We service PVC foam and aluminium-faced board lines, and we build the handling gear we install. Most customers still have two people lifting boards off by hand. I'd like a board stacking gantry for the end of the line, one that takes each board, squares it up and piles it on a pallet. Think 30 a year. Our shop is a steel fabricator's: it can't machine a long frame once it's welded, and 30 won't pay for dedicated tooling. Aim for €20,000 a machine in parts and labour, with wearing parts that our fitters can get from any dealer.

Boards are 2,440 x 1,220 mm, 3 to 18 mm thick and up to 50 kg. One comes every 30 seconds, at 955 mm above the floor, up to 40 mm off line either way. The pallet is 140 mm high and the finished pile tops out at 900 mm, with its edges straight within 10 mm. A forklift with a 2.2 m mast takes the pile away, from either side or from the far end, depending on the site. If the power or air drops out, a faced board has to stay held for at least a minute.

The machine travels assembled on a 6.0 x 2.4 m lorry deck, and the site truck has to lift it off, so keep it under 1,250 kg. Nothing may reach above 4.0 m in use. Floors can be 5 mm out between the feet, and we can drill them for anchors. We get 380 V three-phase, 2.5 kW at most, and air at 0.6 MPa. The plants fence the area themselves.

## Design

## What the pile, the truck and the lorry demand

The gantry must carry a 50 kg board about 2.8 m, from the end of the line to a pile that grows from 140 to 900 mm. At 18 mm a board, a full pile is 42 boards, or 2.1 t. The space round the pile must stay open to a 2.2 m mast.

| Choice | Alternative | Why it loses |
|---|---|---|
| Rails that overhang the pile | Legs beyond the pile | They block the truck at the far end |
| Hoist that follows the pile | Lift table under the pile | It must lift 2.1 t instead of one board and its gripper |
| Table that rolls into the frame | Fixed table | The machine is 6,105 mm long in work, over the 6,000 mm deck |

So a four-post frame stands round a roller table, and two rails run on past one end. Their outer faces are 400 mm from the centreline. The squared board reaches 540 mm at the back and 680 mm at the front, so a mast has 140 mm of room on one side and 280 mm on the other. With the table rolled in by 750 mm, the machine is 5,355 mm long.

## Rails that hang over the pile

The carriage with its hoist and load arrester is estimated at 133 kg and the lifted parts at 64 kg. With a board that makes 247 kg, or an average of about 1,210 N a rail. At the outer end of travel this acts 1,635 mm beyond the post centres.

The rails are 110 mm square tube with 5 mm walls (I = 3.68 x 10⁶ mm⁴ with their rounded corners). With a back span of 2,590 mm, sag under the load is 1,210 x 1,635² x 4,225 / (3 x 210,000 x 3.68 x 10⁶) = 5.9 mm. A 2.5 mm wall would give about 10.7 mm. The matching slope is 4 mrad, which leans a 760 mm pile of boards by 3 mm.

Posts, long beams and cross beams keep 2.5 mm walls. Making these 5 mm too would add about 210 kg and could take the machine past its mass limit. The drive beam, stub beams and tip tie have 3 mm walls. The stub beams leave the top open between the rails, so the lifting columns can pass, and knee braces stiffen that end.

## Running true on an unmachined frame

Machined linear guides would need machined seats, which this shop can't give a long weldment, and would strain the cost. Instead, 64 mm steel wheels run on bright-drawn 30 x 12 mm strips. Only the back wheels are flanged, with 0.6 mm of play. The front wheels are plain and float, so the welded gauge isn't critical. Cam followers 1.5 mm below the rails keep the carriage from lifting.

A toothed belt drives the carriage. The servo gives 2.4 N m x 20 x 0.79 / 0.051 m = 740 N. Accelerating 247 kg at 0.5 m/s² takes 124 N, and rolling drag at 2% about 50 N. The speed is 0.8 m/s. At each end two hydraulic dampers with 40 mm stroke, rated 120 J each, take ½ x 247 x 0.8² = 79 J plus up to 1,800 N x 0.04 m = 72 J from the motor at its peak, or 151 J of their 240 J.

## Stopping at any pile height

An air cylinder is cheap but poor at stopping at a new height for every board. A motor winds a flat belt, 88 x 3.5 mm, on a drum instead. The load is 114 kg x 9.81 = 1,120 N. The geared motor gives 5.1 N m x 25 x 0.76 / 0.055 m = 1,760 N with the belt fully wound.

Two 50 mm square columns guide the lift between acetal rollers, set in slots to suit each column. At the top of the stroke they reach 3,553 mm, so plain columns fit under 4.0 m and no telescopic mast is needed. A distance sensor measures the pile while the gripper is empty, and the hoist creeps over the last 60 mm.

If the belt parted at carrying height, about 1.2 kJ would go into rubber buffers that can't absorb it. So a bought load arrester for at least 114 kg hangs from a lug under the carriage deck, and its wire rope is hooked to an eye bolt in the lift foot.

## Holding a board when the air fails

Eight 80 mm suction cups at -60 kPa hold 302 N each. They form two circuits, the outer four and the inner four. If only the inner circuit works, its worst cup carries about 190 N, because the cups aren't centred on the board.

Each welded column doubles as a vacuum reservoir: 44 x 44 x 2,175 mm = 4.2 l. If each cup leaks 0.1 l/min, a circuit loses about 10 kPa in the first minute. After five minutes all eight cups together hold only about 480 N, less than the 490 N that the heaviest board weighs.

## Squaring the board on a table that rolls

Seventeen bought rollers stand at 220 mm pitch with their tops at 955 mm. One line shaft drives them through 5 mm round belts at 16 to 17 m/min. The belts slip when the board meets the end stop, so no clutch is needed.

Two air cylinders then pull a strip against one edge of the board. The strip parks 665 mm from the centreline and ends its stroke at 540 mm, so it clears and catches every board within 40 mm of line. It runs 5 mm above the rollers; the fingers that carry it push the edge of a 3 mm board.

The table rolls on six acetal rollers, grooved on one side and plain on the other. A screw locks it, and a safety switch blocks travel and hoist unless it is pulled out.

## Thirty a year without tooling

| Pieces | Material | Process and what it asks |
|---|---|---|
| Frame, carriage tubes, columns, table ladder | S235 tube | Sawn, drilled where needed, welded; square cuts except at the knee braces |
| Feet, brackets, lugs, deck | S235 plate | Laser-cut, some folded; threads drilled and tapped |
| Side sheets of the table, roller rails, fence, shaft guards | Galvanised DX51D | Laser-cut and folded |
| Cabinet | DC01 sheet | Laser-cut, folded, welded |
| Wheels, axles, drum, keyed shafts | C45 | Turned; keyways milled in the shafts, broached in the drum |
| Table support rollers, column guide rollers | Acetal | Turned |
| Suction frame | 6063-T6 profile | Sawn, drilled, bolted |
| Aligner bar; strip and fingers | 6061-T6; 5052-H32 | Sawn; laser-cut and welded |

Motors, worm reducers, the load arrester, conveyor rollers, bearings, air parts and controls are bought. The carriage wheels and belt idler share the 6204 bearing, and the pulley, drum and line shafts are all 25 mm, so fitters carry few spares.

## Leads, assembly and service

The cabinet hangs under the back beam, within the width over the feet, and travels wired. One cable chain lies in a tray on the back rail and leads to a junction box on the carriage. A second arches from there and runs down the lift. The table's leads and hose hang in a loop that follows it.

1. Weld and paint the frame, bolt on its feet and level it.
2. Fit the support rollers and set the finished table on them.
3. Build the carriage with hoist, load arrester and columns, hook the arrester's rope to the lift foot, run the carriage on from the rail tips, then fit the suction frame.
4. Fit dampers, tip tie, travel drive and belt.
5. Hang the cabinet, connect it, and test stops and brakes.
6. On site, level the machine again and anchor its feet. Fit the gate locks and lead their cables up the back post to the cabinet.

A jack bolt at the rail tip retensions the travel belt. The shaft guards unscrew from above, but the belts from the line shaft pass through them and must be cut before a guard comes off.

## Check against the brief

| Target | Verdict |
|---|---|
| 50 kg board | Hoist force met, 1,760 N against 1,120 N; grip to be tested |
| One board every 30 s | About 25 s: 12 s travel, 10 s lift, 3 s grip, creep and release; to be tested |
| 955 mm infeed, boards 40 mm off line | Met; the strip allows 55 mm one way and 70 mm the other |
| 140 mm pallet, 900 mm pile | Met; cups work down to 78 mm, and a carried 18 mm board clears the pile by 227 mm |
| Edges within 10 mm | 3 mm from rail slope under the load; the rails' own weight, frame flex and guide play to be tested |
| Truck from sides or far end | Met with the carriage parked over the table; no legs round the pile, whose far end lies 305 mm beyond the machine's tip |
| Faced board held for a minute | About -50 kPa left at the assumed leak; to be tested |
| 6.0 x 2.4 m deck | Met: 5,355 x 2,020 mm |
| Lifted off by the site truck | Not shown; fork points and the centre of gravity, with the rails overhanging, must be worked out before release |
| Under 1,250 kg | Estimated 965 kg overall, but about 1,100 kg when added up by assembly; to be weighed |
| Below 4.0 m | Met: 3,553 mm |
| Floor 5 mm out | Not shown: slotted feet give 6 mm, which leaves 1 mm for the frame's own error, tighter than normal welding tolerances; the slots must be made longer |
| 380 V, 2.5 kW | 1.87 kW of motors at 80% efficiency plus 0.12 kW of controls is 2.46 kW, too close on an assumed efficiency; the controls must keep travel and hoist from running together, as the 25 s allow; to be measured |
| Air at 0.6 MPa | Met; the aligner is regulated to 0.3 MPa |
| Dealer spares | Met for bearings, belts, reducers and cups; missed for the carriage wheels and acetal rollers, which are turned to our drawings; stock rollers must replace them before release, with sizes, seats and side guidance to be worked out |
| €20,000 | Not costed; plain tube, strip rails and worm drives serve it; to be priced with load arrester, gate locks and stock rollers |

The model still has the turned carriage wheels and acetal rollers. Weak spots, all of them still open:

- The lift hangs on one belt, and if that parts only the load arrester catches it. Nobody may stand below, and the belt needs regular inspection. Before release, a full-load trial must show that the rails take the arrester's jolt.
- Raw, porous foam isn't held once the air fails. The heaviest faced board lets go too after about five minutes, so locks for up to three of the plants' fence gates come in the box. They stay shut without current and must always open from inside; the escape release for that isn't in the model yet. From outside they open only when the vacuum switches and the distance sensor all show an empty gripper. An open gate cuts travel and hoist through the safety relay. Before release, this must be tested with power and air cut in turn while a board hangs.
- The front cups press just beyond the roller ends, which needs a trial with 3 mm boards. If they don't seal, their holders must bring them in over the rollers.
- Pick-up stops only 10 mm short of the final travel limit, which leaves little for build errors. The travel stops and switches at that end must move further out along the rails.

design.py (build123d, millimetres) builds the pieces and their assembly, and ends with product, the parts list, where each made piece names the folder of its shop programs. Its other words: bodies: what moves as one, the first standing still; joins: how the copies of a body hold; joints: a tree, each at 0 in the pose drawn; after: joints that move first; holds_by: the pair that keeps a setting, or hand, or load; lifts_off: kept on by its weight, or free to be pulled out; stops: copies that meet at the end of a range; couples: gears, screws, belts and cables; cables: drawn only; order: each copy with the way it comes from, and how far; show: about six seconds of the product at work; stands: false if it is held, hung or bolted down; mounted: what a wall, door or bench holds; comes_out: pulls right out; carries: the load of its use; yearly: how many are made in a year; spec: the ratings, loads, sizes and flows of such a product; drives: what moves each axis; tools: tool points with their payload. Part 1 of 6:

FILE: design.py
"""Board stacking gantry: a belt-driven carriage with a belt hoist and a suction frame, over a driven roller table."""

import functools
import math
from collections import defaultdict
from contextlib import contextmanager

from build123d import *


# ---------------------------------------------------------------- sizes
# Sections are (width, height, wall); a span is (from, to).

BOARD, PAYLOAD = (2440, 1220, 18), 50  # the usual board, and the heaviest in kg

# Frame
TUBE = 110
FRAME_TUBE, BEAM_TUBE, RAIL_TUBE = (TUBE, TUBE, 2.5), (TUBE, TUBE, 3), (TUBE, TUBE, 5)  # walls
LENGTH, WIDTH, HEIGHT = 2700, 1900, 1970
POST_X, POST_Y, POST_FOOT = (LENGTH - TUBE) / 2, (WIDTH - TUBE) / 2, 14
INNER_X, INNER_Y = LENGTH / 2 - TUBE, WIDTH / 2 - TUBE
TOP_Z, BEARER_Z, LOW_Z = HEIGHT - TUBE / 2, 475, 255
UNDER_TOP, BEARER_TOP = HEIGHT - TUBE, BEARER_Z + TUBE / 2
BRACE_LEG, CAP_T, PAD_T = 360, 3, 12
FOOT_T, FOOT_ANGLE_T, FOOT_HEIGHT, FOOT_BOLT_Z, FOOT_BOLT_AT, FOOT_TOE = 6, 5, 145, 55, 28, 60
FOOT_LEVELLING, FOOT_SOLE, FLOOR_ANCHOR_AT = 6, 20, (28, 88)
RAIL_Y, RAIL_END = 345, -3690
RAIL_IN, RAIL_OUT = RAIL_Y - TUBE / 2, RAIL_Y + TUBE / 2
TIE_X, TIE_BOLT_AT = RAIL_END - PAD_T - TUBE / 2, 25
STRIP, STRIP_X = (30, 12), (-3680, 560)  # bright-drawn flat bar, h11
TRAY_L, TRAY_Z, TRAY_STEP, TRAY_SCREW_X = 680, 1815, 16, 220
TRAY_X = [-890 + TRAY_L * k for k in range(3)]  # in three lengths
TRAY_SCREWS = [x + side * TRAY_SCREW_X for x in TRAY_X for side in (-1, 1)]
TRAY_SCREW_Z, TRAY_T = 1890, 2
MIDDLE_BAR, MIDDLE_BAR_X, MIDDLE_BAR_Y, BAR_CAP_T = (120, 80, 2), (-170, INNER_X - 5), -125, 2  # the guides and the hangers of the carriage pass on either side of it
BAR_HANGER, BAR_HANGER_X, BAR_LUG, BAR_BOLT_Y = (40, 8), (620, 1120), (20, 90), 30
MIDDLE_BAR_TOP = UNDER_TOP + MIDDLE_BAR[1]
ENTRY_D, ENTRY_Z, MAINS_Z, SERVICE_Z, AIR_EXIT_X = 40, 1530, 150, 370, -1100  # cables run inside the tubes

# Travel
CARRIAGE_X, TRAVEL = -2480, (-450, 2400)
BELT_Y, BELT_Z, BELT_WIDTH, BELT_T = 122, 2125, 25, 3.8
PULLEY_TEETH, BELT_PITCH, PULLEY_D = 40, 8, 100.5  # HTD 40-8M
IDLER_X, IDLER_BOLT_X, IDLER_PAD_T = -3660, (-3770, -3735), 15
DRIVE_Y, OUTBOARD_Y, DRIVE_BASE_T = -10, 190, 10
PEDESTAL, PEDESTAL_Y = (130, 90, 6), (DRIVE_Y, OUTBOARD_Y + 45)
DRIVE_BOLTS = [(x, y) for x in (-30, 30) for y in (-85, 310)]
BUFFER_D, BUFFER_L = 30, 20
DAMPER_D, DAMPER_L, DAMPER_STROKE, DAMPER_NOSE, DAMPER_CAP, DAMPER_Y, DAMPER_Z = 25, 120, 40, 12, 14, 240, 1935
DAMPER_REACH = DAMPER_NOSE + DAMPER_STROKE + DAMPER_CAP
STOP_T, STOP_BEND, STOP_PAD_T, STOP_BOLT_X = 8, 12, 10, (42, 70)
STOP_Y = RAIL_IN - STOP_PAD_T
LIMIT_Y, SWITCH_BAR_Z, SWITCH_BAR_T, SENSOR_GAP, TAB_REACH, TAB_T = 211, 1910, 5, 2, 22, 3
SLOW_ZONE, FINAL_ZONE = 130, 5  # how far before the dampers the travel slows, and the safety circuit cuts it
LEAD_CROSS_X, LEAD_EXIT = 860, 200  # the switches' leads enter the back rail beyond the cable chain's reach

# Carriage, from its middle
CARRIAGE_L, DECK_Z, DECK_T = 880, 2062, 6
CHANNEL, CARRIAGE_TUBE = (80, 70, 5), (60, 60, 3)
DECK_HALF = RAIL_Y - CHANNEL[0] / 2
WHEEL_D, WHEEL_X, AXLE_D = 64, 360, 20
GUIDE_WHEEL, GUIDE_WHEEL_PLAY = (78, 44), 0.6  # the back wheels' flanges guide on their strip; the front wheels float on theirs
WHEEL_Z = HEIGHT + STRIP[1] + WHEEL_D / 2
FOLLOWER_D, FOLLOWER_W, COLLAR_D, FOLLOWER_X = 52, 24, 24, 225  # KRE52: its collar, 1 off centre, sets the play
FOLLOWER_PLAY = 1.5  # more than the rail's height strays: they only keep the carriage from lifting
FOLLOWER_Z = UNDER_TOP - FOLLOWER_D / 2 - FOLLOWER_PLAY
UNDER_TUBE, UNDER_X, UNDER_TOP_Z, UNDER_HALF, SIDE_BAR, SIDE_BAR_L = (60, 40, 3), 170, 1854, 335, (60, 20), 480
COLUMN, COLUMN_X, SLEEVE, SLEEVE_Z = (50, 50, 3), 278, (80, 80, 4), (1915, 2220)
YOKE_X = COLUMN_X - SLEEVE[0] / 2 - CARRIAGE_TUBE[0] / 2
STOP_AT = YOKE_X + PAD_T / 2 + DAMPER_REACH
STOP_X = {way: CARRIAGE_X + end + way * STOP_AT for way, end in zip((-1, 1), TRAVEL)}
CHEEK, CHEEK_GAP, PIN_D, GUIDE_D = (150, 60, 8), 64, 12, 40
GUIDE_AT, GUIDE_SET = COLUMN[0] / 2 + GUIDE_D / 2 + 0.1, 1.5  # each roller is set to its column in a slot
CLAMP_X, TOOTHED_PLATE = 420, (66, 50, 15)  # HTD 8M clamp plate, eight teeth, four holes at 34 x 34
TOOTHED_X, TOOTHED_HOLES = (-33.5, 33.5), [(x, y) for x in (-17, 17) for y in (-17, 17)]
CLAMP_BOLTS = [(at + x, y) for at in TOOTHED_X for x, y in TOOTHED_HOLES]
JUNCTION, JUNCTION_AT = (200, 150, 148), (-100, 305)
JUNCTION_SCREWS = [(x, -40) for x in (-60, 60)]

# Hoist
SHAFT_D, KEY, SHAFT_PLAY = 25, (8, 7, 50), 0.02  # DIN 6885 A, 4 deep in the shaft
DRUM_X, DRUM_CORE, DRUM_FLANGE, DRUM_WIDTH, ROLL_D = 46, 76, 125, 98, 97
STRAP_WIDTH, STRAP_T, STRAP_SCREW_Y = 88, 3.5, 28
HOIST_Y, HOIST_PAD_T, STAND_Y, STAND_T = -190, 15, 52, 12
FLANGE_BOLTS, FLANGE_T, FLANGE_W = 99, 16, 36  # UCFL205
UPRIGHT, UPRIGHT_X, COLUMN_TOP, TOP_TIE = (40, 40, 2), -80, 2740, (50, 15)
GUIDE_TOP, GUIDE_BOTTOM = SLEEVE_Z[1] + 2 * CHEEK[1], SLEEVE_Z[0] - 2 * CHEEK[1]
LIFT = (GUIDE_TOP + BUFFER_L - COLUMN_TOP - PAD_T, 780)
LIFT_BUFFER_X, LIFT_SENSOR_Y = COLUMN_X - 44, -42
LIFT_SENSORS = [(-10, 2100), (10, 2135), (-10, 2170)]  # top, reference, bottom; the reference flag passes all three heights, so it has a track of its own
CARRY_HEIGHT, LIFT_OVERRUN, FLAG_L = 720, 45, 60  # the final limits trip 45 before the buffers and the brake needs 25
SLACK_X, SLACK_Z, SLACK_ROLLER_Z, SLACK_SCREW_X, SLACK_T = 65, 135, 215, 10, 5  # the slack-belt switch, above the lift foot
ARRESTER_AT, ARRESTER_DROP, ARRESTER_BODY, ARRESTER_EYE, ARRESTER_MOUTH, HOOK_TOP = (95, 55), 30, (160, 80), (40, 10), 206, 90  # the load arrester hangs under the deck, clear of the middle bar
PORT_Z = 60  # each column is welded tight and serves one suction circuit as a reservoir of 4.2 l
CHAIN, CHAIN_R, CHAIN_Y, CHAIN_ARCH_Z, CHAIN_PITCH = (40, 30), 117, 41, 2446, 46
CHAIN_RUN_Z, CHAIN_LINKS, CHAIN_FOOT_H, CHAIN_SCREW_X, CHAIN_SCREW_Z, CHAIN_END_T = 1940, 23, 22, 29, 12, 4
CHAIN_PAD_Z = CHAIN_RUN_Z - CHAIN_PITCH * (CHAIN_LINKS + 1)
TRACK, TRACK_R, TRACK_BEND_X, TRACK_LINKS = (66, 30), 100, -550, 6  # the cable chain of the travel
TRAY_WIDTH = TRACK[0] + 2 * TRAY_T + 2
TRACK_Y = RAIL_OUT + TRAY_STEP + TRAY_WIDTH / 2
TRACK_FIXED_X, TRACK_END_X, TRACK_Z = -1180, 300, TRAY_Z + TRAY_T + TRACK[1] / 2
TRACK_SCREW_Y, TRACK_PIN_X = 18, 40  # in the end brackets

# Suction frame, from the carriage's middle
PROFILE, PICK_L, PICK_Y, PICK_Z = 40, 2000, 380, 535
PICK_TOP, PICK_CROSS_X, LIFT_FOOT_T = PICK_Z + PROFILE / 2, (-980, -315, 315, 980), 10
FOOT_SCREW_Y, SLOT_NUT_PITCH = (-70, 70), 30
CUP_D, CUP_Z, CUP_Y, CUP_X, HOLDER_T = 80, 425, 435, (-930, -220, 430, 930), 3
VALVE_BOX, VALVE_AT = (200, 150, 105), (-290, -325)
ANCHOR_BOLTS = [(y, z) for y in (-26, 26) for z in (30, 75)]
CORNER_LEG, CORNER_H, CORNER_T, CORNER_NUT_AT, SCREW_PLATE = 85, 30, 5, 53, (36, 4)

# Table, as it stands rolled in
TABLE_TUBE, TABLE_Z, TABLE_OUT = (50, 50, 2), 645, 750
TABLE_TOP, TABLE_X, TABLE_HALF, RUNNER_Y = TABLE_Z + 25, (-2200, 1300), 750, 440
TABLE_CROSS_X, TABLE_POST_X = (-2075, -400, 1275), (-2175, -400, 1215)
RUNNER_Z, RUNNER_X = TABLE_Z - 25 - STRIP[1], (-2120, TABLE_X[1])
SUPPORT_X, SUPPORT_L, SUPPORT_D, SUPPORT_BOLT_Y, SUPPORT_BASE_T = (-POST_X, -440, 1185), 100, 50, 55, 8
SHELF_Z, WING_T, WING_Y, WING_BOLT_X, WING_BOLT_Y = 800, 2, 415, 12, 490
WING_TAIL, WING_HEAD = (TABLE_X[0], TABLE_CROSS_X[1]), (TABLE_CROSS_X[1], 1240)  # jointed behind the middle post
ARM_Z, NOSE_X, INFEED_HALF = 860, 1500, 700
ROLLER_D, ROLLER_WALL, ROLLER_Z, ROLLER_PITCH, ROLLER_SHAFT_D = 60, 1.5, 925, 220, 15
ROLLER_X = [NOSE_X - ROLLER_PITCH * k for k in range(17)]
ROLLER_BACK, ROLLER_FRONT, ROLLER_GAP = 700, -440, 10
GROOVE_Y, GROOVE_D, CORD_D = (345, 369), 53, 5  # the cord bends round ten times its diameter
ROLLER_RAIL_T, ROLLER_RAIL_X = 3, (-2060, 1120)
ROLLER_RAIL_BOLTS, FENCE_BOLTS = [-1910 + 730 * k for k in range(5)], [-1780 + 840 * k for k in range(3)]
FENCE_X, FENCE_Y, FENCE_TOP, FENCE_BOLT_Y = (-1800, -30), 716, 1000, 737
FENCE_OPENING, FENCE_SLOT_X, RAIL_SLOT_X, SIDE_SLOT, SIDE_SLOT_Z = ((-470, -60), (816, 930)), -540, 460, 16, (830, 890)
RAIL_SLIT = ((-135, -95), 916)
RAIL_TABS = {"front": (898, 942), "back": (940, 955)}  # each roller rail's edge, and the top of its tabs
END_STOP_X, END_STOP_BACK, END_STOP_TOP, END_STOP_T = -2065, 560, 990, 4
END_STOP_BOLTS = [(x, y) for x in (-2095, -2170) for y in (-462, 462)]
END_CELL = (200, 957)  # its beam meets the edge of a 3 mm board
LINE_Z, LINE_X, LINE_DRIVE_X, SPOOL_D = 730, (850, 1310), 940, 50
LINE_STAND_X, LINE_TAIL_X, LINE_ROLLERS = (1170, 290, -590, -1470), -1610, (2, 3, 6, 9, 12, 15)  # rollers with a belt from the line shaft
GUARD_T, GUARD_Y, GUARD_GAP, GUARD_SCREW_Y, STAND_TOP = 1, (272, WING_Y - 2), 56, 18, 45
GUARD_RELIEF = 4 * GUARD_T  # where a guard's two flanges meet, the corner is cut back past both bends
GUARD_TONGUE, GUARD_SEAM = 12, 1  # two guards meet on a stand in a stepped seam, and each takes one of its screws
ALIGN_Y, ALIGN_Z, ALIGN_STROKE, ALIGN_BAR, ALIGN_X = 653, 833, 125, (12, 40), (-1730, 770)  # the fingers park 25 from the roller rail
PUSH_T, PUSH_X, PUSH_Z = 5, (ALIGN_X[0], 880), (960, 987)  # the stroke ends at y 540, so it reaches a board that runs 70 off centre
PUSH_TAB_X, PUSH_TAB_W, PUSH_TAB_TOP, PUSH_TAB_REACH, PUSH_BEND = (0, 210, 420), 30, 1010, 35, 8
FINGER_X = [ROLLER_X[k] - ROLLER_PITCH / 2 for k in (3, 5, 8, 10, 12, 14)]
CYLINDER_X, CYLINDER_FRONT, CYLINDER_L = (180, -1360), 508, 203  # twin-rod, 32 bore
CYLINDER_SCREWS = [(x, y) for x in (-40, 40) for y in (440, 494)]
FLOW_CONTROLS = [(Vector(-100, ROLLER_BACK + ROLLER_RAIL_T, 884), 20), (Vector(-1030, FENCE_Y + WING_T, 918), 0)]  # one for each cylinder, and how far its hose points down
FLOW_THREAD, FLOW_STUB, FLOW_OUTLET = 14, 11, (30, 0, 8)
HOSE_BUSH_D, HOSE_BUSH_AT = 11, [(-240, 709.5), (-1560, 735)]  # where these hoses pass the shelf
SENSOR_BOX_AT, DUMP_VALVE_AT, WING_ENTRY_X, WING_ENTRY_Z = (480, 740), (-20, 700), (640, -2135), 700
AIR_VALVE_AT, KNOB_Y, LOCK_X, LOCK_Y = (-200, 740), -305, 1200, 765
TABLE_SWITCH_X = LOCK_X - 45  # it sees its flag only while the table stands pulled out
EDGE_TUBE = (20, 20, 1.5)

# Cabinet
CABINET_X, CABINET_Y, CABINET_Z, SHEET_T = (-380, INNER_X), (710, 935), (1460, UNDER_TOP), 1.5
CABINET_BOLT_X = (-280, 430, 1140)
DOOR_X, DOOR_Z, DOOR_DEPTH = (-355, 1215), (1488, 1830), 15
DOOR_Y = CABINET_Y[1] + DOOR_DEPTH
ISOLATOR_AT, SCREEN_AT, BUTTON_X, BUTTON_Z = (1083, 1660), (880, 1660), 690, (1724, 1660, 1596)
SCREEN, SCREEN_CUT, SCREEN_SCREWS = (220, 160), (192, 138), [(x, z) for x in (-103, 103) for z in (-60, 60)]
DOOR_LOCKS, CAM_REACH = [(983, 1530), (-100, 1530)], 34
HINGE_X, HINGE_Y, HINGE_Z, HINGE_R = (-170, 430, 1030), CABINET_Y[1] + 8, DOOR_Z[1] + 15, 7
PIVOT_D, PIVOT_L, PIVOT_T, PIVOT_PLAY = 6, 12, 10, 0.2  # shoulder screws, each through a lug and a washer
PROP, PROP_Y, PROP_LEAN, PROP_OVER = (425, 16), 900, 30, 3  # holds the door level, and stops 3 degrees past upright
MAINS_LOOP_X, MAINS_CLAMP_Z, TRIM_X = 1185, (1640, 1735), (610, 1190)
FAN_AT, FAN_SCREWS = (778, 1745), [(y, z) for y in (-52.5, 52.5) for z in (-52.5, 52.5)]
PANEL_X, PANEL_Z, PANEL_Y, PANEL_T = (-310, 1170), (1510, 1810), CABINET_Y[0] + SHEET_T + PAD_T, 4
PANEL_BOLT_X, PANEL_BOLT_Z = (-290, 430, 1150), (1530, 1790)
PANEL_BOLTS = [(x, z) for x in PANEL_BOLT_X for z in PANEL_BOLT_Z]
DIN_X, DIN_Z, DIN_SCREW_X = (400, 1130), 1680, (415, 1115)  # DIN rail 35 x 7.5
SERVO_DRIVE_X, INVERTER_X, RESISTOR_X, DRIVE_SCREW_AT = 330, (200, 90), -60, 85
GLAND_Y, GLAND_X = 775, {"limit switches": LEAD_CROSS_X, "display": 570, "carriage signals": 520, "servo power": 355, "encoder": 305, "hoist power": 205, "hoist encoder": 168}
DISPLAY, DISPLAY_AT, DISPLAY_CORNER = (170, 36, 296), Vector(-LENGTH / 2, INNER_Y - 16, 1432), 38  # from the post's face
DISPLAY_WINDOW, DISPLAY_HANDLE = ((-132, -5), (-112, 112)), (40, 204, 12)  # the handle's reach, length and thickness
DISPLAY_SCREW_AT, DISPLAY_LUG_T, GLASS_ROOM = (35, 50), 5, 1.5
AIR_UNIT_Y, AIR_UNIT_Z, AIR_SCREW_Z = 905, 420, 24

# Drives. Reducers: centre distance, half length, foot, top, width, foot holes, flange face, hollow shaft, side boss.
NMRV50 = dict(centres=50, half=60, foot=60, top=84, width=85, holes=(80, 70), face=80, hollow=92, boss=96)
NMRV63 = dict(centres=63, half=72, foot=72, top=102, width=103, holes=(100, 85), face=95, hollow=112, boss=110)
# Motors: shaft, its length and key, spigot, bolt circle, flange, body, length.
FRAME71 = dict(shaft=14, stub=30, key=5, spigot=70, circle=85, flange=105, body=136, length=220)  # IEC 71 B14
FRAME80 = dict(shaft=19, stub=40, key=6, spigot=80, circle=100, flange=120, body=152, length=290)  # IEC 80 B14
SERVO110 = dict(shaft=19, stub=35, key=6, spigot=95, circle=130, flange=110, body=110, length=138)
TRAVEL_RATIO, HOIST_RATIO, LINE_RATIO = 20, 25, 15
INPUT_FLANGE_T, REDUCER_FOOT_T, SERVO_FLANGE_T = 8, 8, 12
DRUM_Z = DECK_Z + HOIST_PAD_T + NMRV63["foot"]
PEDESTAL_TOP = BELT_Z - NMRV50["half"]

# Threads and fasteners
PITCH = {4: 0.7, 5: 0.8, 6: 1, 8: 1.25, 10: 1.5, 12: 1.75, 16: 2}
CLEAR = {4: 4.5, 5: 5.5, 6: 6.6, 8: 9, 10: 11, 12: 13.5}
SLEEVE_D, SLEEVE_WALL = {8: 14, 10: 16, 12: 18}, 2.5  # welded in where a bolt passes through a tube
GLAND_HOLE = 20.5
HEXAGON = {6: (10, 4, 5.2), 8: (13, 5.3, 6.8), 10: (16, 6.4, 8.4), 12: (18, 7.5, 10.8), 16: (24, 10, 14.8)}  # flats, head, nut
CAP_HEAD = {4: (7, 3), 5: (8.5, 4), 6: (10, 5), 8: (13, 6)}  # head, key
WASHER = {6: (6.4, 12, 1.6), 8: (8.4, 16, 1.6), 10: (10.5, 20, 2), 12: (13, 24, 2.5), 16: (17, 30, 3)}
BEARING = {"6001": (12, 28, 8), "6204": (20, 47, 14)}

S235, C45, FREE_CUTTING, DC01, GALVANISED = "mild steel S235", "steel C45", "free-cutting steel 11SMnPb30", "steel DC01", "galvanised steel DX51D"
ALUMINIUM, ALUMINIUM_SHEET, EXTRUSION, ACETAL = "aluminium 6061-T6", "aluminium 5052-H32", "aluminium 6063-T6", "acetal (POM)"
WHITE, YELLOW, BLACK, GREY = "#eceae4 paint", "#eeae14 paint", "#18181a paint", "#9c9fa3 paint"
ZINC, SHEET_GREY, BRIGHT, DARK = "zinc steel", "#aeb9bd paint", "chrome", "blackened steel"
BLACK_PLASTIC, RED_PLASTIC, GREY_PLASTIC, RED_RUBBER = "black plastic", "#d8281c plastic", "#c9cbcc plastic", "#e8342c rubber"

X, Y, Z = Vector(1, 0, 0), Vector(0, 1, 0), Vector(0, 0, 1)
SIDES = (-1, 1)

# ---------------------------------------------------------------- features
pieces = {}  # the parts list
features = defaultdict(list)  # for each piece, its stock, holes and grooves as they were drawn; the programs read them
drawing = []


def listed(name, entry):
    def register(build):
        @functools.cache
        @functools.wraps(build)
        def make():
            drawing.append(name)
            shape = build()
            drawing.pop()
            return shape

        pieces[name], make.piece = entry, name
        return make

    return register


def made(name, material, finish):
    return listed(name, {"folder": name.lower().replace(" ", "_"), "material": material, "finish": finish})


def bought(name, sold_as, material, finish, grams=None, threads=None):
    entry = {"bought": sold_as, "material": material, "finish": finish, "grams": grams, "threads": threads}
    return listed(name, {word: value for word, value in entry.items() if value})


def note(kind, **sizes):
    if drawing:
        features[drawing[-1]].append(dict(kind=kind, **sizes))


def thread(d, start, way, length, male=False, pitch=None):
    return {"male": male, "d": d, "pitch": pitch or PITCH[d], "from": list(start), "to": list(Vector(start) + way * length)}


def about(size, middle=0):
    return middle - size / 2, middle + size / 2


def facing(point, way, x_dir=None):
    return Plane(origin=point, z_dir=way, x_dir=x_dir).location


def outline(points, r=0):
    with BuildSketch(mode=Mode.PRIVATE) as sketch:
        Polygon(*points, align=None)
        if r:
            fillet(sketch.vertices(), r)
    return sketch.sketch


def rectangle(u, v, r=0):
    return outline([(u[0], v[0]), (u[1], v[0]), (u[1], v[1]), (u[0], v[1])], r)


ACROSS = {"X": Plane.YZ, "Y": Plane.ZX, "Z": Plane.XY}


def prism(section, axis, span, mode=Mode.ADD):
    """A section, drawn in the two axes that follow axis, extruded over a span."""
    plane = ACROSS[axis].offset(span[0])
    extrude(plane * section, amount=span[1] - span[0], dir=plane.z_dir, mode=mode)


def block(x, y, z, r=0, axis=None, mode=Mode.ADD):
    """A block over three spans, with its corners rounded about axis, or about its thinnest way."""
    spans = [sorted(span) for span in (x, y, z)]
    k = "XYZ".index(axis) if axis else min(range(3), key=lambda i: spans[i][1] - spans[i][0])
    prism(rectangle(spans[(k + 1) % 3], spans[(k + 2) % 3], r), "XYZ"[k], spans[k], mode)


def rod(d, start, way, length, mode=Mode.ADD):
    with Locations(facing(start, way)):
        Cylinder(d / 2, length, align=(Align.CENTER, Align.CENTER, Align.MIN), mode=mode)


def bore(d, start, way, length):
    rod(d, start, way, length, Mode.SUBTRACT)


def hexagon(flats, span):
    with BuildSketch(mode=Mode.PRIVATE) as sketch:
        RegularPolygon(flats / 2, 6, major_radius=False)
    return Plane.XY.offset(span[0]) * sketch.sketch, span[1] - span[0]


def slot(width, a, b):
    with BuildSketch(mode=Mode.PRIVATE) as sketch:
        with Locations(((a[0] + b[0]) / 2, (a[1] + b[1]) / 2)):
            SlotCenterToCenter(math.dist(a, b), width, rotation=math.degrees(math.atan2(b[1] - a[1], b[0] - a[0])))
    return sketch.sketch


def bores(d, points, way, length):
    with Locations(*[facing(point, way) for point in points]):
        Cylinder(d / 2, length, align=(Align.CENTER, Align.CENTER, Align.MIN), mode=Mode.SUBTRACT)


def holes(d, points, way, depth):
    bores(d, points, way, depth)
    for point in points:
        note("hole", d=d, at=Vector(point), way=way, depth=depth)


def reamed(d, points, way, depth):
    bores(d, points, way, depth)
    for point in points:
        note("ream", d=d, at=Vector(point), way=way, depth=depth)


def core_drill(d, pitch):
    return round(d - pitch, 1)


def tapped(d, points, way, depth, blind=False, pitch=None):
    pitch = pitch or PITCH[d]
    bores(d, points, way, depth)
    if blind:
        bores(core_drill(d, pitch), points, way, depth + 3 * pitch)
    for point in points:
        note("tap", d=d, at=Vector(point), way=way, depth=depth, blind=blind, pitch=pitch)


def tube(section, axis, span):
    w, h, wall = section
    with BuildSketch(mode=Mode.PRIVATE) as sketch:
        RectangleRounded(w, h, 2 * wall)
        RectangleRounded(w - 2 * wall, h - 2 * wall, wall, mode=Mode.SUBTRACT)
    prism(sketch.sketch, axis, span)
    note("stock", axis=axis, span=span, section={"type": "box", "w": w, "h": h, "wall": wall, "r": 2 * wall})


def flat_bar(section, axis, span):
    prism(rectangle(about(section[0]), about(section[1])), axis, span)
    note("stock", axis=axis, span=span, section={"type": "rect", "w": section[0], "h": section[1]})


def round_bar(d, length, wall=None):
    rod(d, (0, 0, 0), Z, length)
    if wall:
        bore(d - 2 * wall, (0, 0, 0), Z, length)
    note("stock", axis="Z", span=(0, length), section={"type": "tube", "d": d, "wall": wall} if wall else {"type": "round", "d": d})


def folded(line, t, r=None):
    """The section of sheet folded along a line, its thickness to the left; the inside radius is r, or t."""
    r = r or t
    ways = [(Vector(*b) - Vector(*a)).normalized() for a, b in zip(line, line[1:])]
    lefts = [Z.cross(way) * t for way in ways]
    near = [Vector(*point) for point in line]
    far = [point + shift for point, shift in zip(near, [lefts[0], *((a + b) / (1 + a.dot(b) / t**2) for a, b in zip(lefts, lefts[1:])), lefts[-1]])]
    with BuildSketch(mode=Mode.PRIVATE) as sketch:
        Polygon(*[(p.X, p.Y) for p in near + far[::-1]], align=None)
        for k in range(1, len(line) - 1):
            outer, inner = (near[k], far[k]) if ways[k - 1].cross(ways[k]).Z > 0 else (far[k], near[k])
            fillet(sketch.vertices().sort_by_distance(outer)[0], r + t)
            fillet(sketch.vertices().sort_by_distance(inner)[0], r)
    note("sheet", t=t)
    return sketch.sketch


def stepped(steps, edge, inward):
    """(radius, z) along steps of (diameter, length), with each standing corner chamfered."""
    points, z, sign = [], 0, -1 if inward else 1
    for k, (d, length) in enumerate(steps):
        low = k == 0 or sign * (d - steps[k - 1][0]) > 0
        high = k == len(steps) - 1 or sign * (d - steps[k + 1][0]) > 0
        points += [(d / 2 - sign * edge, z), (d / 2, z + edge)] if low else [(d / 2, z)]
        z += length
        points += [(d / 2, z - edge), (d / 2 - sign * edge, z)] if high else [(d / 2, z)]
    return points


def turned(outside, inside=(), edge=0.5):
    """A body of revolution about z, from steps of (diameter, length) outside and inside."""
    outer, inner = stepped(outside, edge, False), stepped(inside, edge, True)
    revolve(Plane.XZ * outline(outer + (inner[::-1] or [(0, outer[-1][1]), (0, 0)])), Axis.Z)
    note("turned", outer=outer, inner=inner, edge=edge)


def centre_hole(z, d=4):
    revolve(Plane.XZ * outline([(0, z), (d / 2, z), (0, z - d / 2)]), Axis.Z, mode=Mode.SUBTRACT)
    note("centre", d=d)


def groove(d, span, outside):
    revolve(Plane.XZ * rectangle((d / 2, outside / 2 + 1), span), Axis.Z, mode=Mode.SUBTRACT)
    note("groove", d=d, span=span, outside=outside)


def cord_groove(d, z, outside):
    """A round-bottomed groove, in which the cord's middle runs at diameter d."""
    r = CORD_D / 2 + 0.5
    revolve(Plane.XZ * slot(2 * r, (d / 2 + 0.5, z), (outside / 2 + r, z)), Axis.Z, mode=Mode.SUBTRACT)
    note("cord groove", d=d - CORD_D, z=z, r=r, outside=outside)


def keyway(z):
    """The seat of a parallel key in a shaft along z, on its +x side."""
    ends = [(0, z + side * (KEY[2] - KEY[0]) / 2) for side in SIDES]
    prism(slot(KEY[0], *ends), "X", (SHAFT_D / 2 - 4, SHAFT_D), Mode.SUBTRACT)
    note("pocket", width=KEY[0], ends=[end[1] for end in ends], floor=SHAFT_D / 2 - 4)


# ---------------------------------------------------------------- frame
FOOT_HOLES = [((TUBE / 2, at, FOOT_BOLT_Z), -X) for at in (-FOOT_BOLT_AT, FOOT_BOLT_AT)] + [((at, TUBE / 2, FOOT_BOLT_Z), -Y) for at in (-FOOT_BOLT_AT, FOOT_BOLT_AT)]


def post():
    tube(FRAME_TUBE, "Z", (POST_FOOT, HEIGHT - CAP_T))
    for point, way in FOOT_HOLES:
        holes(CLEAR[10], [point], way, FRAME_TUBE[2])


@made("Post", S235, WHITE)
def make_post():
    with BuildPart() as part:
        post()
    return part.part


@made("Service post", S235, WHITE)
def make_service_post():
    with BuildPart() as part:
        post()
        holes(ENTRY_D, [(-TUBE / 2, 0, z) for z in (ENTRY_Z, TOP_Z)], X, FRAME_TUBE[2])
        holes(GLAND_HOLE, [(-TUBE / 2, 0, MAINS_Z)], X, FRAME_TUBE[2])
        holes(ENTRY_D, [(0, -TUBE / 2, SERVICE_Z)], Y, FRAME_TUBE[2])
    return part.part


@made("Post cap", S235, WHITE)
def make_post_cap():
    with BuildPart() as part:
        block(about(TUBE), about(TUBE), (0, CAP_T), 6)
    return part.part


@made("Nut plate", S235, WHITE)
def make_nut_plate():  # inside the post's foot
    face = TUBE / 2 - FRAME_TUBE[2]
    with BuildPart() as part:
        block((face - PAD_T, face), about(78), about(40), 3)
        tapped(10, [(face, side * FOOT_BOLT_AT, 0) for side in SIDES], -X, PAD_T)
    return part.part


@made("Foot angle", S235, WHITE)
def make_foot_angle():
    a, heights = TUBE / 2, about(FOOT_LEVELLING, FOOT_BOLT_Z)
    with BuildPart() as part:
        prism(folded([(-a, a), (a, a), (a, -a)], FOOT_ANGLE_T), "Z", (FOOT_T, FOOT_HEIGHT))
        for at in (-FOOT_BOLT_AT, FOOT_BOLT_AT):  # under their washers the holes are oblong, to level the frame
            prism(slot(CLEAR[10], *[(at, z) for z in heights]), "X", (a, a + FOOT_ANGLE_T), Mode.SUBTRACT)
            prism(slot(CLEAR[10], *[(z, at) for z in heights]), "Y", (a, a + FOOT_ANGLE_T), Mode.SUBTRACT)
    return part.part


@made("Foot plate", S235, WHITE)
def make_foot_plate():  # a sole under both legs of the angle, and a toe; it is turned over for the other hand
    a, (inner, outer), (x, y) = TUBE / 2, about(FOOT_SOLE, TUBE / 2), FLOOR_ANCHOR_AT
    with BuildPart() as part:
        prism(outline([(inner, -a), (outer, -a), (outer, a + FOOT_TOE), (-a, a + FOOT_TOE), (-a, inner), (inner, inner)], 4), "Z", (0, FOOT_T))
        holes(18, [(side * x, y, FOOT_T) for side in SIDES], -Z, FOOT_T)  # two M16 floor anchors
    return part.part


@made("Long beam", S235, WHITE)
def make_long_beam():
    with BuildPart() as part:
        tube(FRAME_TUBE, "X", (-INNER_X, INNER_X))
    return part.part


@made("Cabinet beam", S235, WHITE)
def make_cabinet_beam():
    with BuildPart() as part:
        tube(FRAME_TUBE, "X", (-INNER_X, INNER_X))
        holes(SLEEVE_D[10], [(x, 0, TUBE / 2) for x in CABINET_BOLT_X], -Z, TUBE)
        holes(ENTRY_D, [(AIR_EXIT_X, -TUBE / 2, 0)], Y, FRAME_TUBE[2])
    return part.part


@made("Cross beam", S235, WHITE)
def make_cross_beam():
    with BuildPart() as part:
        tube(FRAME_TUBE, "Y", (-INNER_Y, INNER_Y))
    return part.part


@made("Drive beam", S235, WHITE)
def make_drive_beam():
    with BuildPart() as part:
        tube(BEAM_TUBE, "Y", (-INNER_Y, INNER_Y))
        holes(SLEEVE_D[10], [(x, y, TUBE / 2) for x, y in DRIVE_BOLTS], -Z, TUBE)
    return part.part


@made("Stub beam", S235, WHITE)
def make_stub_beam():  # the top of this end is open between the rails, for the columns
    with BuildPart() as part:
        tube(BEAM_TUBE, "Y", about(INNER_Y - RAIL_OUT))
    return part.part


BRACE_L = BRACE_LEG / math.sin(math.radians(45)) - TUBE


@made("Knee brace", S235, WHITE)
def make_knee_brace():
    with BuildPart() as part:
        tube(FRAME_TUBE, "X", about(BRACE_L + 2 * TUBE))
        for side in SIDES:
            split(bisect_by=Plane(origin=(side * BRACE_L / 2, 0, 0), z_dir=(-side, -1, 0)))
    return part.part


@made("Front rail", S235, WHITE)
def make_front_rail():
    with BuildPart() as part:
        tube(RAIL_TUBE, "X", (RAIL_END, INNER_X))
    return part.part


@made("Back rail", S235, WHITE)
def make_back_rail():
    with BuildPart() as part:
        tube(RAIL_TUBE, "X", (RAIL_END, INNER_X))
        tapped(5, [(x, TUBE / 2, TRAY_SCREW_Z - TOP_Z) for x in TRAY_SCREWS], -Y, RAIL_TUBE[2])
        holes(ENTRY_D, [(LEAD_CROSS_X, TUBE / 2, DAMPER_Z - TOP_Z)], -Y, RAIL_TUBE[2])
        holes(ENTRY_D, [(STOP_X[way] + way * LEAD_EXIT, -TUBE / 2, DAMPER_Z - TOP_Z) for way in SIDES], Y, RAIL_TUBE[2])
    return part.part


@made("Running strip", S235, "steel")
def make_running_strip():
    with BuildPart() as part:
        flat_bar(STRIP, "X", STRIP_X)
    return part.part


@made("Rail end plate", S235, WHITE)
def make_rail_end_plate():
    with BuildPart() as part:
        block((-PAD_T, 0), about(TUBE), about(TUBE), 10)
        tapped(12, [(-PAD_T, 0, side * TIE_BOLT_AT) for side in SIDES], X, PAD_T)
    return part.part


@made("Tip tie", S235, WHITE)
def make_tip_tie():
    with BuildPart() as part:
        tube(BEAM_TUBE, "Y", about(2 * (RAIL_OUT - CAP_T)))
        holes(SLEEVE_D[12], [(-TUBE / 2, y * RAIL_Y, z * TIE_BOLT_AT) for y in SIDES for z in SIDES], X, TUBE)
    return part.part


def bolt_sleeve(d, length):
    with BuildPart() as part:
        round_bar(SLEEVE_D[d], length, SLEEVE_WALL)
    return part.part


@made("Beam sleeve", S235, WHITE)
def make_beam_sleeve():
    return bolt_sleeve(10, TUBE)


@made("Tie sleeve", S235, WHITE)
def make_tie_sleeve():
    return bolt_sleeve(12, TUBE)


@made("Table sleeve", S235, WHITE)
def make_table_sleeve():
    return bolt_sleeve(8, TABLE_TUBE[0])


@made("Stop pad", S235, WHITE)
def make_stop_pad():
    with BuildPart() as part:
        block((STOP_T + STOP_BEND, STOP_BOLT_X[1] + 18), (0, STOP_PAD_T), about(50), 2)
        tapped(8, [(x, 0, 0) for x in STOP_BOLT_X], Y, STOP_PAD_T)
    return part.part


@made("Stop bracket", S235, WHITE)
def make_stop_bracket():
    with BuildPart() as part:
        prism(folded([(STOP_BOLT_X[1] + 18, 0), (0, 0), (0, LIMIT_Y - 20 - STOP_Y)], STOP_T, STOP_BEND), "Z", about(50))
        holes(CLEAR[8], [(x, 0, 0) for x in STOP_BOLT_X], -Y, STOP_T)
        holes(DAMPER_D + 0.5, [(0, DAMPER_Y - STOP_Y, 0)], X, STOP_T)
    return part.part


@made("Sensor tab", S235, WHITE)
def make_sensor_tab():
    with BuildPart() as part:
        block(about(36), (-TAB_REACH, 18), (0, TAB_T), 2)
        tapped(12, [(0, 0, TAB_T)], -Z, TAB_T, pitch=1)
    return part.part


@made("Switch bar", S235, WHITE)
def make_switch_bar():  # carries the slow-down switch and, behind it, the final limit
    final = SLOW_ZONE - FINAL_ZONE
    with BuildPart() as part:
        block(about(36), (-TAB_REACH, final + 18), (0, SWITCH_BAR_T), 2)
        tapped(12, [(0, y, SWITCH_BAR_T) for y in (0, final)], -Z, SWITCH_BAR_T, pitch=1)
    return part.part


@made("Chain tray", DC01, WHITE)
def make_chain_tray():
    rim, far = UNDER_TOP - TRAY_Z, TRAY_STEP + TRAY_WIDTH
    with BuildPart() as part:
        prism(folded([(0, TRAY_SCREW_Z - TRAY_Z + 15), (0, rim), (TRAY_STEP, rim), (TRAY_STEP, 0), (far, 0), (far, rim)], TRAY_T), "X", about(TRAY_L - 0.5))
        holes(CLEAR[5], [(side * TRAY_SCREW_X, 0, TRAY_SCREW_Z - TRAY_Z) for side in SIDES], Y, TRAY_T)
        holes(CLEAR[6], [(TRACK_FIXED_X - TRAY_X[0], TRACK_Y - RAIL_OUT + side * TRACK_SCREW_Y, 0) for side in SIDES], Z, TRAY_T)  # for the chain's fixed end
    return part.part


@made("Middle bar", S235, YELLOW)
def make_middle_bar():  # lies between the rails, flush with their undersides
    with BuildPart() as part:
        tube(MIDDLE_BAR, "X", MIDDLE_BAR_X)
    return part.part


@made("Bar cap", S235, YELLOW)
def make_bar_cap():
    width, height, wall = MIDDLE_BAR
    with BuildPart() as part:
        block((-BAR_CAP_T, 0), about(width), about(height), 2 * wall)
    return part.part


@made("Bar lug", S235, YELLOW)
def make_bar_lug():
    height = HEIGHT - MIDDLE_BAR_TOP
    with BuildPart() as part:
        flat_bar((height, BAR_LUG[0]), "Y", about(BAR_LUG[1]))
        tapped(8, [(0, side * BAR_BOLT_Y, height / 2) for side in SIDES], -Z, 16, blind=True)
    return part.part


@made("Bar hanger", S235, WHITE)
def make_bar_hanger():  # welded across the tops of the rails, past the running strips
    t = BAR_HANGER[1]
    with BuildPart() as part:
        flat_bar(BAR_HANGER[::-1], "Y", about(2 * RAIL_Y))
        holes(CLEAR[8], [(0, MIDDLE_BAR_Y + side * BAR_BOLT_Y, t / 2) for side in SIDES], -Z, t)
    return part.part


DISPLAY_SCREWS = [(-DISPLAY_SCREW_AT[0], DISPLAY[1], side * DISPLAY_SCREW_AT[1]) for side in SIDES]


@made("Display lug", S235, WHITE)
def make_display_lug():  # on the post, behind the display
    (x, z), back = DISPLAY_SCREW_AT, DISPLAY[1]
    with BuildPart() as part:
        block((-x - 15, 0), (back, back + DISPLAY_LUG_T), about(2 * (z + 15)), 2)
        holes(CLEAR[5], DISPLAY_SCREWS, Y, DISPLAY_LUG_T)
    return part.part


@made("Air unit pad", S235, WHITE)
def make_air_unit_pad():
    with BuildPart() as part:
        block((0, 10), about(80), about(30), 3)
        tapped(5, [(10, side * 30, 0) for side in SIDES], -X, 10)
    return part.part


# ---------------------------------------------------------------- table supports
SUPPORT_Z = RUNNER_Z - SUPPORT_D / 2
SUPPORT_FOOT = BEARER_TOP + PAD_T


@made("Support pad", S235, WHITE)
def make_support_pad():
    with BuildPart() as part:
        block(about(90), (-130, 70), (0, PAD_T), 4)
        tapped(10, [(0, side * SUPPORT_BOLT_Y, PAD_T) for side in SIDES], -Z, PAD_T)
    return part.part


@made("Support base", S235, BLACK)
def make_support_base():
    with BuildPart() as part:
        block(about(SUPPORT_L), about(144), (0, SUPPORT_BASE_T), 6)
        for side in SIDES:  # set across to the runner
            prism(slot(CLEAR[10], *[(0, y) for y in about(5, side * SUPPORT_BOLT_Y)]), "Z", (0, SUPPORT_BASE_T), Mode.SUBTRACT)
    return part.part


@made("Support cheek", S235, BLACK)
def make_support_cheek():
    with BuildPart() as part:
        block(about(SUPPORT_L), about(CHEEK[2]), (SUPPORT_FOOT + SUPPORT_BASE_T - SUPPORT_Z, 24), 3)
        holes(PIN_D + 0.2, [(0, CHEEK[2] / 2, 0)], -Y, CHEEK[2])
    return part.part


SUPPORT_W, SUPPORT_FLANGE, SUPPORT_SEAT = 60, SUPPORT_D + 12, (BEARING["6001"][1] - 0.08, BEARING["6001"][2])
SUPPORT_BORE = [SUPPORT_SEAT, (24, SUPPORT_W - 2 * SUPPORT_SEAT[1]), SUPPORT_SEAT]


@made("Support roller", ACETAL, BLACK_PLASTIC)
def make_support_roller():  # under the back runner, which it guides
    with BuildPart() as part:
        turned([(SUPPORT_FLANGE, SUPPORT_W)], SUPPORT_BORE)
        groove(SUPPORT_D, about(STRIP[0] + 2, SUPPORT_W / 2), SUPPORT_FLANGE)
    return part.part


@made("Plain roller", ACETAL, BLACK_PLASTIC)
def make_plain_roller():  # under the front runner, which floats on it
    with BuildPart() as part:
        turned([(SUPPORT_D, SUPPORT_W)], SUPPORT_BORE)
    return part.part


PIN_GRIP = CHEEK_GAP + 2 * CHEEK[2]


@made("Roller pin", FREE_CUTTING, ZINC)
def make_roller_pin():
    with BuildPart() as part:
        turned([(18, 4), (PIN_D - 0.04, PIN_GRIP + 5)])
        groove(9, (4 + PIN_GRIP + 0.3, 4 + PIN_GRIP + 1.5), PIN_D)  # DIN 6799 clip
        centre_hole(PIN_GRIP + 9)
    return part.part


@made("Lock lug", S235, WHITE)
def make_lock_lug():
    top, foot, tip = TABLE_Z - BEARER_TOP + 22, INNER_X - LOCK_X, TABLE_SWITCH_X - LOCK_X - 20
    with BuildPart() as part:
        prism(outline([(0, foot + 8), (0, foot + 95), (top, foot + 30), (top, tip), (top - 44, tip)], 3), "Y", (0, PAD_T))
        tapped(10, [(0, PAD_T, TABLE_Z - BEARER_TOP)], -Y, PAD_T)
        tapped(12, [(TABLE_SWITCH_X - LOCK_X, PAD_T, TABLE_Z - BEARER_TOP)], -Y, PAD_T, pitch=1)
    return part.part


# ---------------------------------------------------------------- travel drive
@made("Drive base", S235, BLACK)
def make_drive_base():
    with BuildPart() as part:
        block(about(PEDESTAL[0] + 14), (-105, 330), (0, DRIVE_BASE_T), 6)
        block(about(104), about(94, DRIVE_Y), (0, DRIVE_BASE_T), 8, mode=Mode.SUBTRACT)  # way in for the socket
        holes(CLEAR[10], [(x, y, DRIVE_BASE_T) for x, y in DRIVE_BOLTS], -Z, DRIVE_BASE_T)
    return part.part


def reducer_feet(size):
    return [(a * size["holes"][0] / 2, b * size["holes"][1] / 2) for a in SIDES for b in SIDES]


@made("Pedestal", S235, BLACK)
def make_pedestal():
    a, height = PEDESTAL[0] / 2, PEDESTAL_TOP - HEIGHT - DRIVE_BASE_T
    with BuildPart() as part:
        prism(folded([(-height, -a), (0, -a), (0, a), (-height, a)], PEDESTAL[2]), "Y", about(PEDESTAL[1]))
        holes(CLEAR[8], [(x, y, 0) for x, y in reducer_feet(NMRV50)], -Z, PEDESTAL[2])
    return part.part


def bearing_plate(below, above=STAND_TOP):
    """An upright across y for a UCFL205, whose axis is the origin."""
    prism(outline([(-below, -68), (-below, 68), (above - 22, 68), (above, 30), (above, -30), (above - 22, -68)], 2), "Y", (0, STAND_T))
    holes(34, [(0, STAND_T, 0)], -Y, STAND_T)
    tapped(12, [(side * FLANGE_BOLTS / 2, STAND_T, 0) for side in SIDES], -Y, STAND_T)


@made("Outboard stand", S235, BLACK)
def make_outboard_stand():
    with BuildPart() as part:
        bearing_plate(BELT_Z - PEDESTAL_TOP)
    return part.part


PULLEY_SHAFT_Y = (DRIVE_Y - NMRV50["hollow"] / 2, OUTBOARD_Y + STAND_T)


@made("Pulley shaft", C45, "steel")
def make_pulley_shaft():
    with BuildPart() as part:
        turned([(SHAFT_D - SHAFT_PLAY, PULLEY_SHAFT_Y[1] - PULLEY_SHAFT_Y[0])], edge=1)
        for y in (DRIVE_Y, BELT_Y - 8):
            keyway(y - PULLEY_SHAFT_Y[0])
    return part.part


IDLER_FOOT, FORK_BASE_T, FORK_T = HEIGHT + IDLER_PAD_T, 10, CHANNEL[2]
FORK_GAP = CHANNEL[0] - 2 * FORK_T
JACK_Z = IDLER_FOOT + FORK_BASE_T + 18


@made("Idler pad", S235, WHITE)
def make_idler_pad():
    with BuildPart() as part:
        block((TIE_X - 62 - IDLER_X, TIE_X + 45 - IDLER_X), about(100), (0, IDLER_PAD_T), 4)
        tapped(10, [(x - IDLER_X, 0, IDLER_PAD_T) for x in IDLER_BOLT_X], -Z, IDLER_PAD_T)
    return part.part


@made("Jack lug", S235, WHITE)
def make_jack_lug():  # its bolt draws the belt to 900 N a run
    with BuildPart() as part:
        block((0, 10), about(50), (IDLER_FOOT - JACK_Z, 16), 2)
        holes(CLEAR[10], [(0, 0, 0)], X, 10)
    return part.part


@made("Fork lug", S235, BLACK)
def make_fork_lug():
    with BuildPart() as part:
        block((0, 10), about(50), (IDLER_FOOT + FORK_BASE_T - JACK_Z, 16), 2)
        tapped(10, [(0, 0, 0)], X, 10)
    return part.part


@made("Fork base", S235, BLACK)
def make_fork_base():
    with BuildPart() as part:
        block((-138, 62), about(94), (0, FORK_BASE_T), 5)
        prism(slot(CLEAR[10], (IDLER_BOLT_X[0] - IDLER_X, 0), (IDLER_BOLT_X[1] - IDLER_X + 12, 0)), "Z", (0, FORK_BASE_T), Mode.SUBTRACT)
    return part.part


@made("Fork cheek", S235, BLACK)
def make_fork_cheek():
    below = BELT_Z - IDLER_FOOT - FORK_BASE_T
    with BuildPart() as part:
        block(about(116), about(FORK_T), (-below, 0))
        prism(outline([(-below, -124), (-below, -50), (46 - below, -50), (14 - below, -124)]), "Y", about(FORK_T))  # a rib past both bolts
        rod(116, (0, -FORK_T / 2, 0), Y, FORK_T)
        holes(AXLE_D + 0.4, [(0, FORK_T / 2, 0)], -Y, FORK_T)
    return part.part


BEARING_STEP = 8  # the shoulder between two 6204
BEARING_SEAT = (BEARING["6204"][1] - 0.02, BEARING["6204"][2])  # N7
BEARING_BORE, BEARING_PAIR = [BEARING_SEAT, (41, BEARING_STEP), BEARING_SEAT], 2 * BEARING_SEAT[1] + BEARING_STEP


@made("Idler", ALUMINIUM, "aluminium")
def make_idler():
    with BuildPart() as part:
        turned([(PULLEY_D + 12, BEARING_PAIR)], BEARING_BORE)
        groove(PULLEY_D, about(BELT_WIDTH + 3, BEARING_PAIR / 2), PULLEY_D + 12)
    return part.part


# ---------------------------------------------------------------- carriage
CHANNEL_L = CARRIAGE_L - 2 * CHANNEL[2]
UNDER_DECK = DECK_Z - DECK_T
YOKE_Z = UNDER_DECK - CARRIAGE_TUBE[0] / 2
SIDE_BAR_TOP = UNDER_TOP_Z + SIDE_BAR[1]


@made("Wheel channel", S235, YELLOW)
def make_wheel_channel():
    a, height, t = CHANNEL[0] / 2, CHANNEL[1], CHANNEL[2]
    with BuildPart() as part:
        prism(folded([(a, -height), (a, 0), (-a, 0), (-a, -height)], t), "X", about(CHANNEL_L))
        for side in SIDES:
            holes(AXLE_D + 0.4, [(x, side * a, WHEEL_Z - DECK_Z) for x in (-WHEEL_X, WHEEL_X)], -side * Y, t)
    return part.part


@made("Channel cap", S235, YELLOW)
def make_channel_cap():
    with BuildPart() as part:
        block(about(CHANNEL[2]), about(CHANNEL[0]), (-CHANNEL[1], 0), 10)
    return part.part


@made("Carriage tube", S235, YELLOW)
def make_carriage_tube():
    with BuildPart() as part:
        tube(CARRIAGE_TUBE, "Y", (-DECK_HALF, DECK_HALF))
    return part.part

@made("Deck", S235, YELLOW)
def make_deck():
    z = (-DECK_T, 0)
    with BuildPart() as part:
        block(about(CARRIAGE_L), (-DECK_HALF, DECK_HALF), z, 3)
        for side in SIDES:
            block(about(SLEEVE[0] + 0.6, side * COLUMN_X), about(SLEEVE[1] + 0.6), z, 3, mode=Mode.SUBTRACT)
            for y in ((-270, -75), (75, 215)):
                block((side * 250, side * 370), y, z, 15, mode=Mode.SUBTRACT)
        block(about(60, UPRIGHT_X), (-30, 62), z, 6, mode=Mode.SUBTRACT)  # upright and cable chain
        block((-22, 14), about(STRAP_WIDTH + 10), z, 4, mode=Mode.SUBTRACT)  # lifting belt
        block((-20, 160), (85, 215), z, 15, mode=Mode.SUBTRACT)
        holes(CLEAR[8], [(DRUM_X + x, HOIST_Y + y, 0) for x, y in reducer_feet(NMRV63)], -Z, DECK_T)
        holes(CLEAR[6], [(JUNCTION_AT[0] + x, JUNCTION_AT[1] + y, 0) for x, y in JUNCTION_SCREWS], -Z, DECK_T)
    return part.part


@made("Chain bracket", S235, YELLOW)
def make_chain_bracket():  # carries the travel chain's moving end
    with BuildPart() as part:
        block(about(70), (RAIL_Y + CHANNEL[0] / 2 - TRACK_Y, TRACK[0] / 2), (-6, 0), 3)
        tapped(6, [(0, side * TRACK_SCREW_Y, 0) for side in SIDES], -Z, 6)
    return part.part


@made("Guide sleeve", S235, YELLOW)
def make_guide_sleeve():
    with BuildPart() as part:
        tube(SLEEVE, "Z", SLEEVE_Z)
    return part.part


@made("Guide cheek", S235, YELLOW)
def make_guide_cheek():
    with BuildPart() as part:
        block(about(CHEEK[0]), about(CHEEK[2]), about(CHEEK[1]), 14)
        for side in SIDES:
            prism(slot(CLEAR[8], *[(0, x) for x in about(2 * GUIDE_SET, side * GUIDE_AT)]), "Y", about(CHEEK[2]), Mode.SUBTRACT)
    return part.part


@made("Guide roller", ACETAL, BLACK_PLASTIC)
def make_guide_roller():
    with BuildPart() as part:
        turned([(GUIDE_D, CHEEK_GAP - 0.6)], [(SLEEVE_D[8] + 0.2, CHEEK_GAP - 0.6)], edge=1)
    return part.part


@made("Guide bush", S235, ZINC)
def make_guide_bush():  # clamped between the cheeks; the roller turns on it
    return bolt_sleeve(8, CHEEK_GAP)


@made("Hanger", S235, YELLOW)
def make_hanger():  # also meets the travel dampers
    with BuildPart() as part:
        block(about(PAD_T), (DAMPER_Y - 35, STOP_Y - 4), (SIDE_BAR_TOP, UNDER_DECK - CARRIAGE_TUBE[0]), 2)
    return part.part


@made("Arrester lug", S235, YELLOW)
def make_arrester_lug():  # under the deck, below a drum stand
    with BuildPart() as part:
        block((0, PAD_T), about(ARRESTER_EYE[0]), (-18, ARRESTER_DROP), 4)
        tapped(12, [(0, 0, 0)], X, PAD_T)
    return part.part


SIDE_BAR_Y = RAIL_IN - 6 - SIDE_BAR[0] / 2


@made("Side bar", S235, YELLOW)
def make_side_bar():
    with BuildPart() as part:
        flat_bar(SIDE_BAR, "X", about(SIDE_BAR_L))
    return part.part


ZONE_FLAG, ZONE_FLAG_TIP = (270, 24, 5), STOP_AT + STOP_T + TAB_REACH + SLOW_ZONE


@made("Zone flag", S235, YELLOW)
def make_zone_flag():  # runs under the slow-down switch, where the servo falls to 0.15 m/s, and on to the final limit
    with BuildPart() as part:
        block(about(ZONE_FLAG[0]), (-ZONE_FLAG[1], 0), (-ZONE_FLAG[2], 0), 2)
    return part.part


@made("Under tube", S235, YELLOW)
def make_under_tube():
    with BuildPart() as part:
        tube(UNDER_TUBE, "Y", (-UNDER_HALF, UNDER_HALF))
    return part.part


@made("Follower plate", S235, YELLOW)
def make_follower_plate():
    with BuildPart() as part:
        block((UNDER_X - UNDER_TUBE[1] / 2, FOLLOWER_X + 25), about(SIDE_BAR[1]), (UNDER_TOP_Z - UNDER_TUBE[0], UNDER_TOP_Z), 6)
        reamed(COLLAR_D, [(FOLLOWER_X, SIDE_BAR[1] / 2, FOLLOWER_Z)], -Y, SIDE_BAR[1])
    return part.part


@made("Wheel", C45, DARK)
def make_wheel():
    with BuildPart() as part:
        turned([(WHEEL_D, BEARING_PAIR)], BEARING_BORE, edge=1)
    return part.part


@made("Guide wheel", C45, DARK)
def make_guide_wheel():
    flange, width = GUIDE_WHEEL
    seat = (BEARING_SEAT[0], (width - BEARING_STEP) / 2)
    with BuildPart() as part:
        turned([(flange, width)], [seat, BEARING_BORE[1], seat], edge=1)
        groove(WHEEL_D, about(STRIP[0] + GUIDE_WHEEL_PLAY, width / 2), flange)
    return part.part


AXLE_HEAD = 5


@made("Axle", C45, DARK)
def make_axle():
    shoulder = AXLE_HEAD + CHANNEL[0] - 1
    with BuildPart() as part:
        turned([(28, AXLE_HEAD), (AXLE_D, CHANNEL[0] - 1), (16, 22)], edge=1)
        groove(13, (shoulder, shoulder + 3.5), 16)
        note("thread", d=16, pitch=PITCH[16], span=(shoulder + 3.5, shoulder + 22))
        centre_hole(shoulder + 22)
    return part.part


def axle_ring(length):
    with BuildPart() as part:
        turned([(27, length)], [(AXLE_D + 0.2, length)], edge=0.3)
    return part.part


@made("Axle spacer", FREE_CUTTING, ZINC)
def make_axle_spacer():
    return axle_ring((FORK_GAP - BEARING_PAIR) / 2)


@made("Bearing spacer", FREE_CUTTING, ZINC)
def make_bearing_spacer():
    return axle_ring(BEARING_STEP)


BELT_UNDER = BELT_Z + PULLEY_D / 2
CLAMP_POST_Y, SEAT_Z = 55, BELT_UNDER - TOOTHED_PLATE[2]


@made("Belt post", S235, GREY)
def make_belt_post():
    with BuildPart() as part:
        tube(UPRIGHT, "Z", (0, SEAT_Z - 10 - DECK_Z))
    return part.part


@made("Belt seat", S235, GREY)
def make_belt_seat():
    with BuildPart() as part:
        block(about(134), (-32, CLAMP_POST_Y + 25), (-10, 0), 4)
        tapped(8, [(x, y, 0) for x, y in CLAMP_BOLTS], -Z, 10)
    return part.part


@made("Belt clamp", S235, ZINC)
def make_belt_clamp():
    with BuildPart() as part:
        block(about(134), about(58), (0, 6), 4)
        holes(CLEAR[8], [(x, y, 6) for x, y in CLAMP_BOLTS], -Z, 6)
    return part.part


# ---------------------------------------------------------------- hoist
@made("Hoist pad", S235, YELLOW)
def make_hoist_pad():
    with BuildPart() as part:
        block(about(150), about(120), (0, HOIST_PAD_T), 6)
        holes(CLEAR[8], [(x, y, HOIST_PAD_T) for x, y in reducer_feet(NMRV63)], -Z, HOIST_PAD_T)
    return part.part


@made("Drum stand", S235, BLACK)
def make_drum_stand():
    with BuildPart() as part:
        bearing_plate(DRUM_Z - DECK_Z)
    return part.part


DRUM_SHAFT_Y = (HOIST_Y - NMRV63["hollow"] / 2, STAND_Y + STAND_T + FLANGE_W + 2)
STRAP_FLOOR = DRUM_CORE / 2 - 11


@made("Drum shaft", C45, "steel")
def make_drum_shaft():
    with BuildPart() as part:
        turned([(SHAFT_D - SHAFT_PLAY, DRUM_SHAFT_Y[1] - DRUM_SHAFT_Y[0])], edge=1)
        for y in (HOIST_Y, 0):
            keyway(y - DRUM_SHAFT_Y[0])
    return part.part
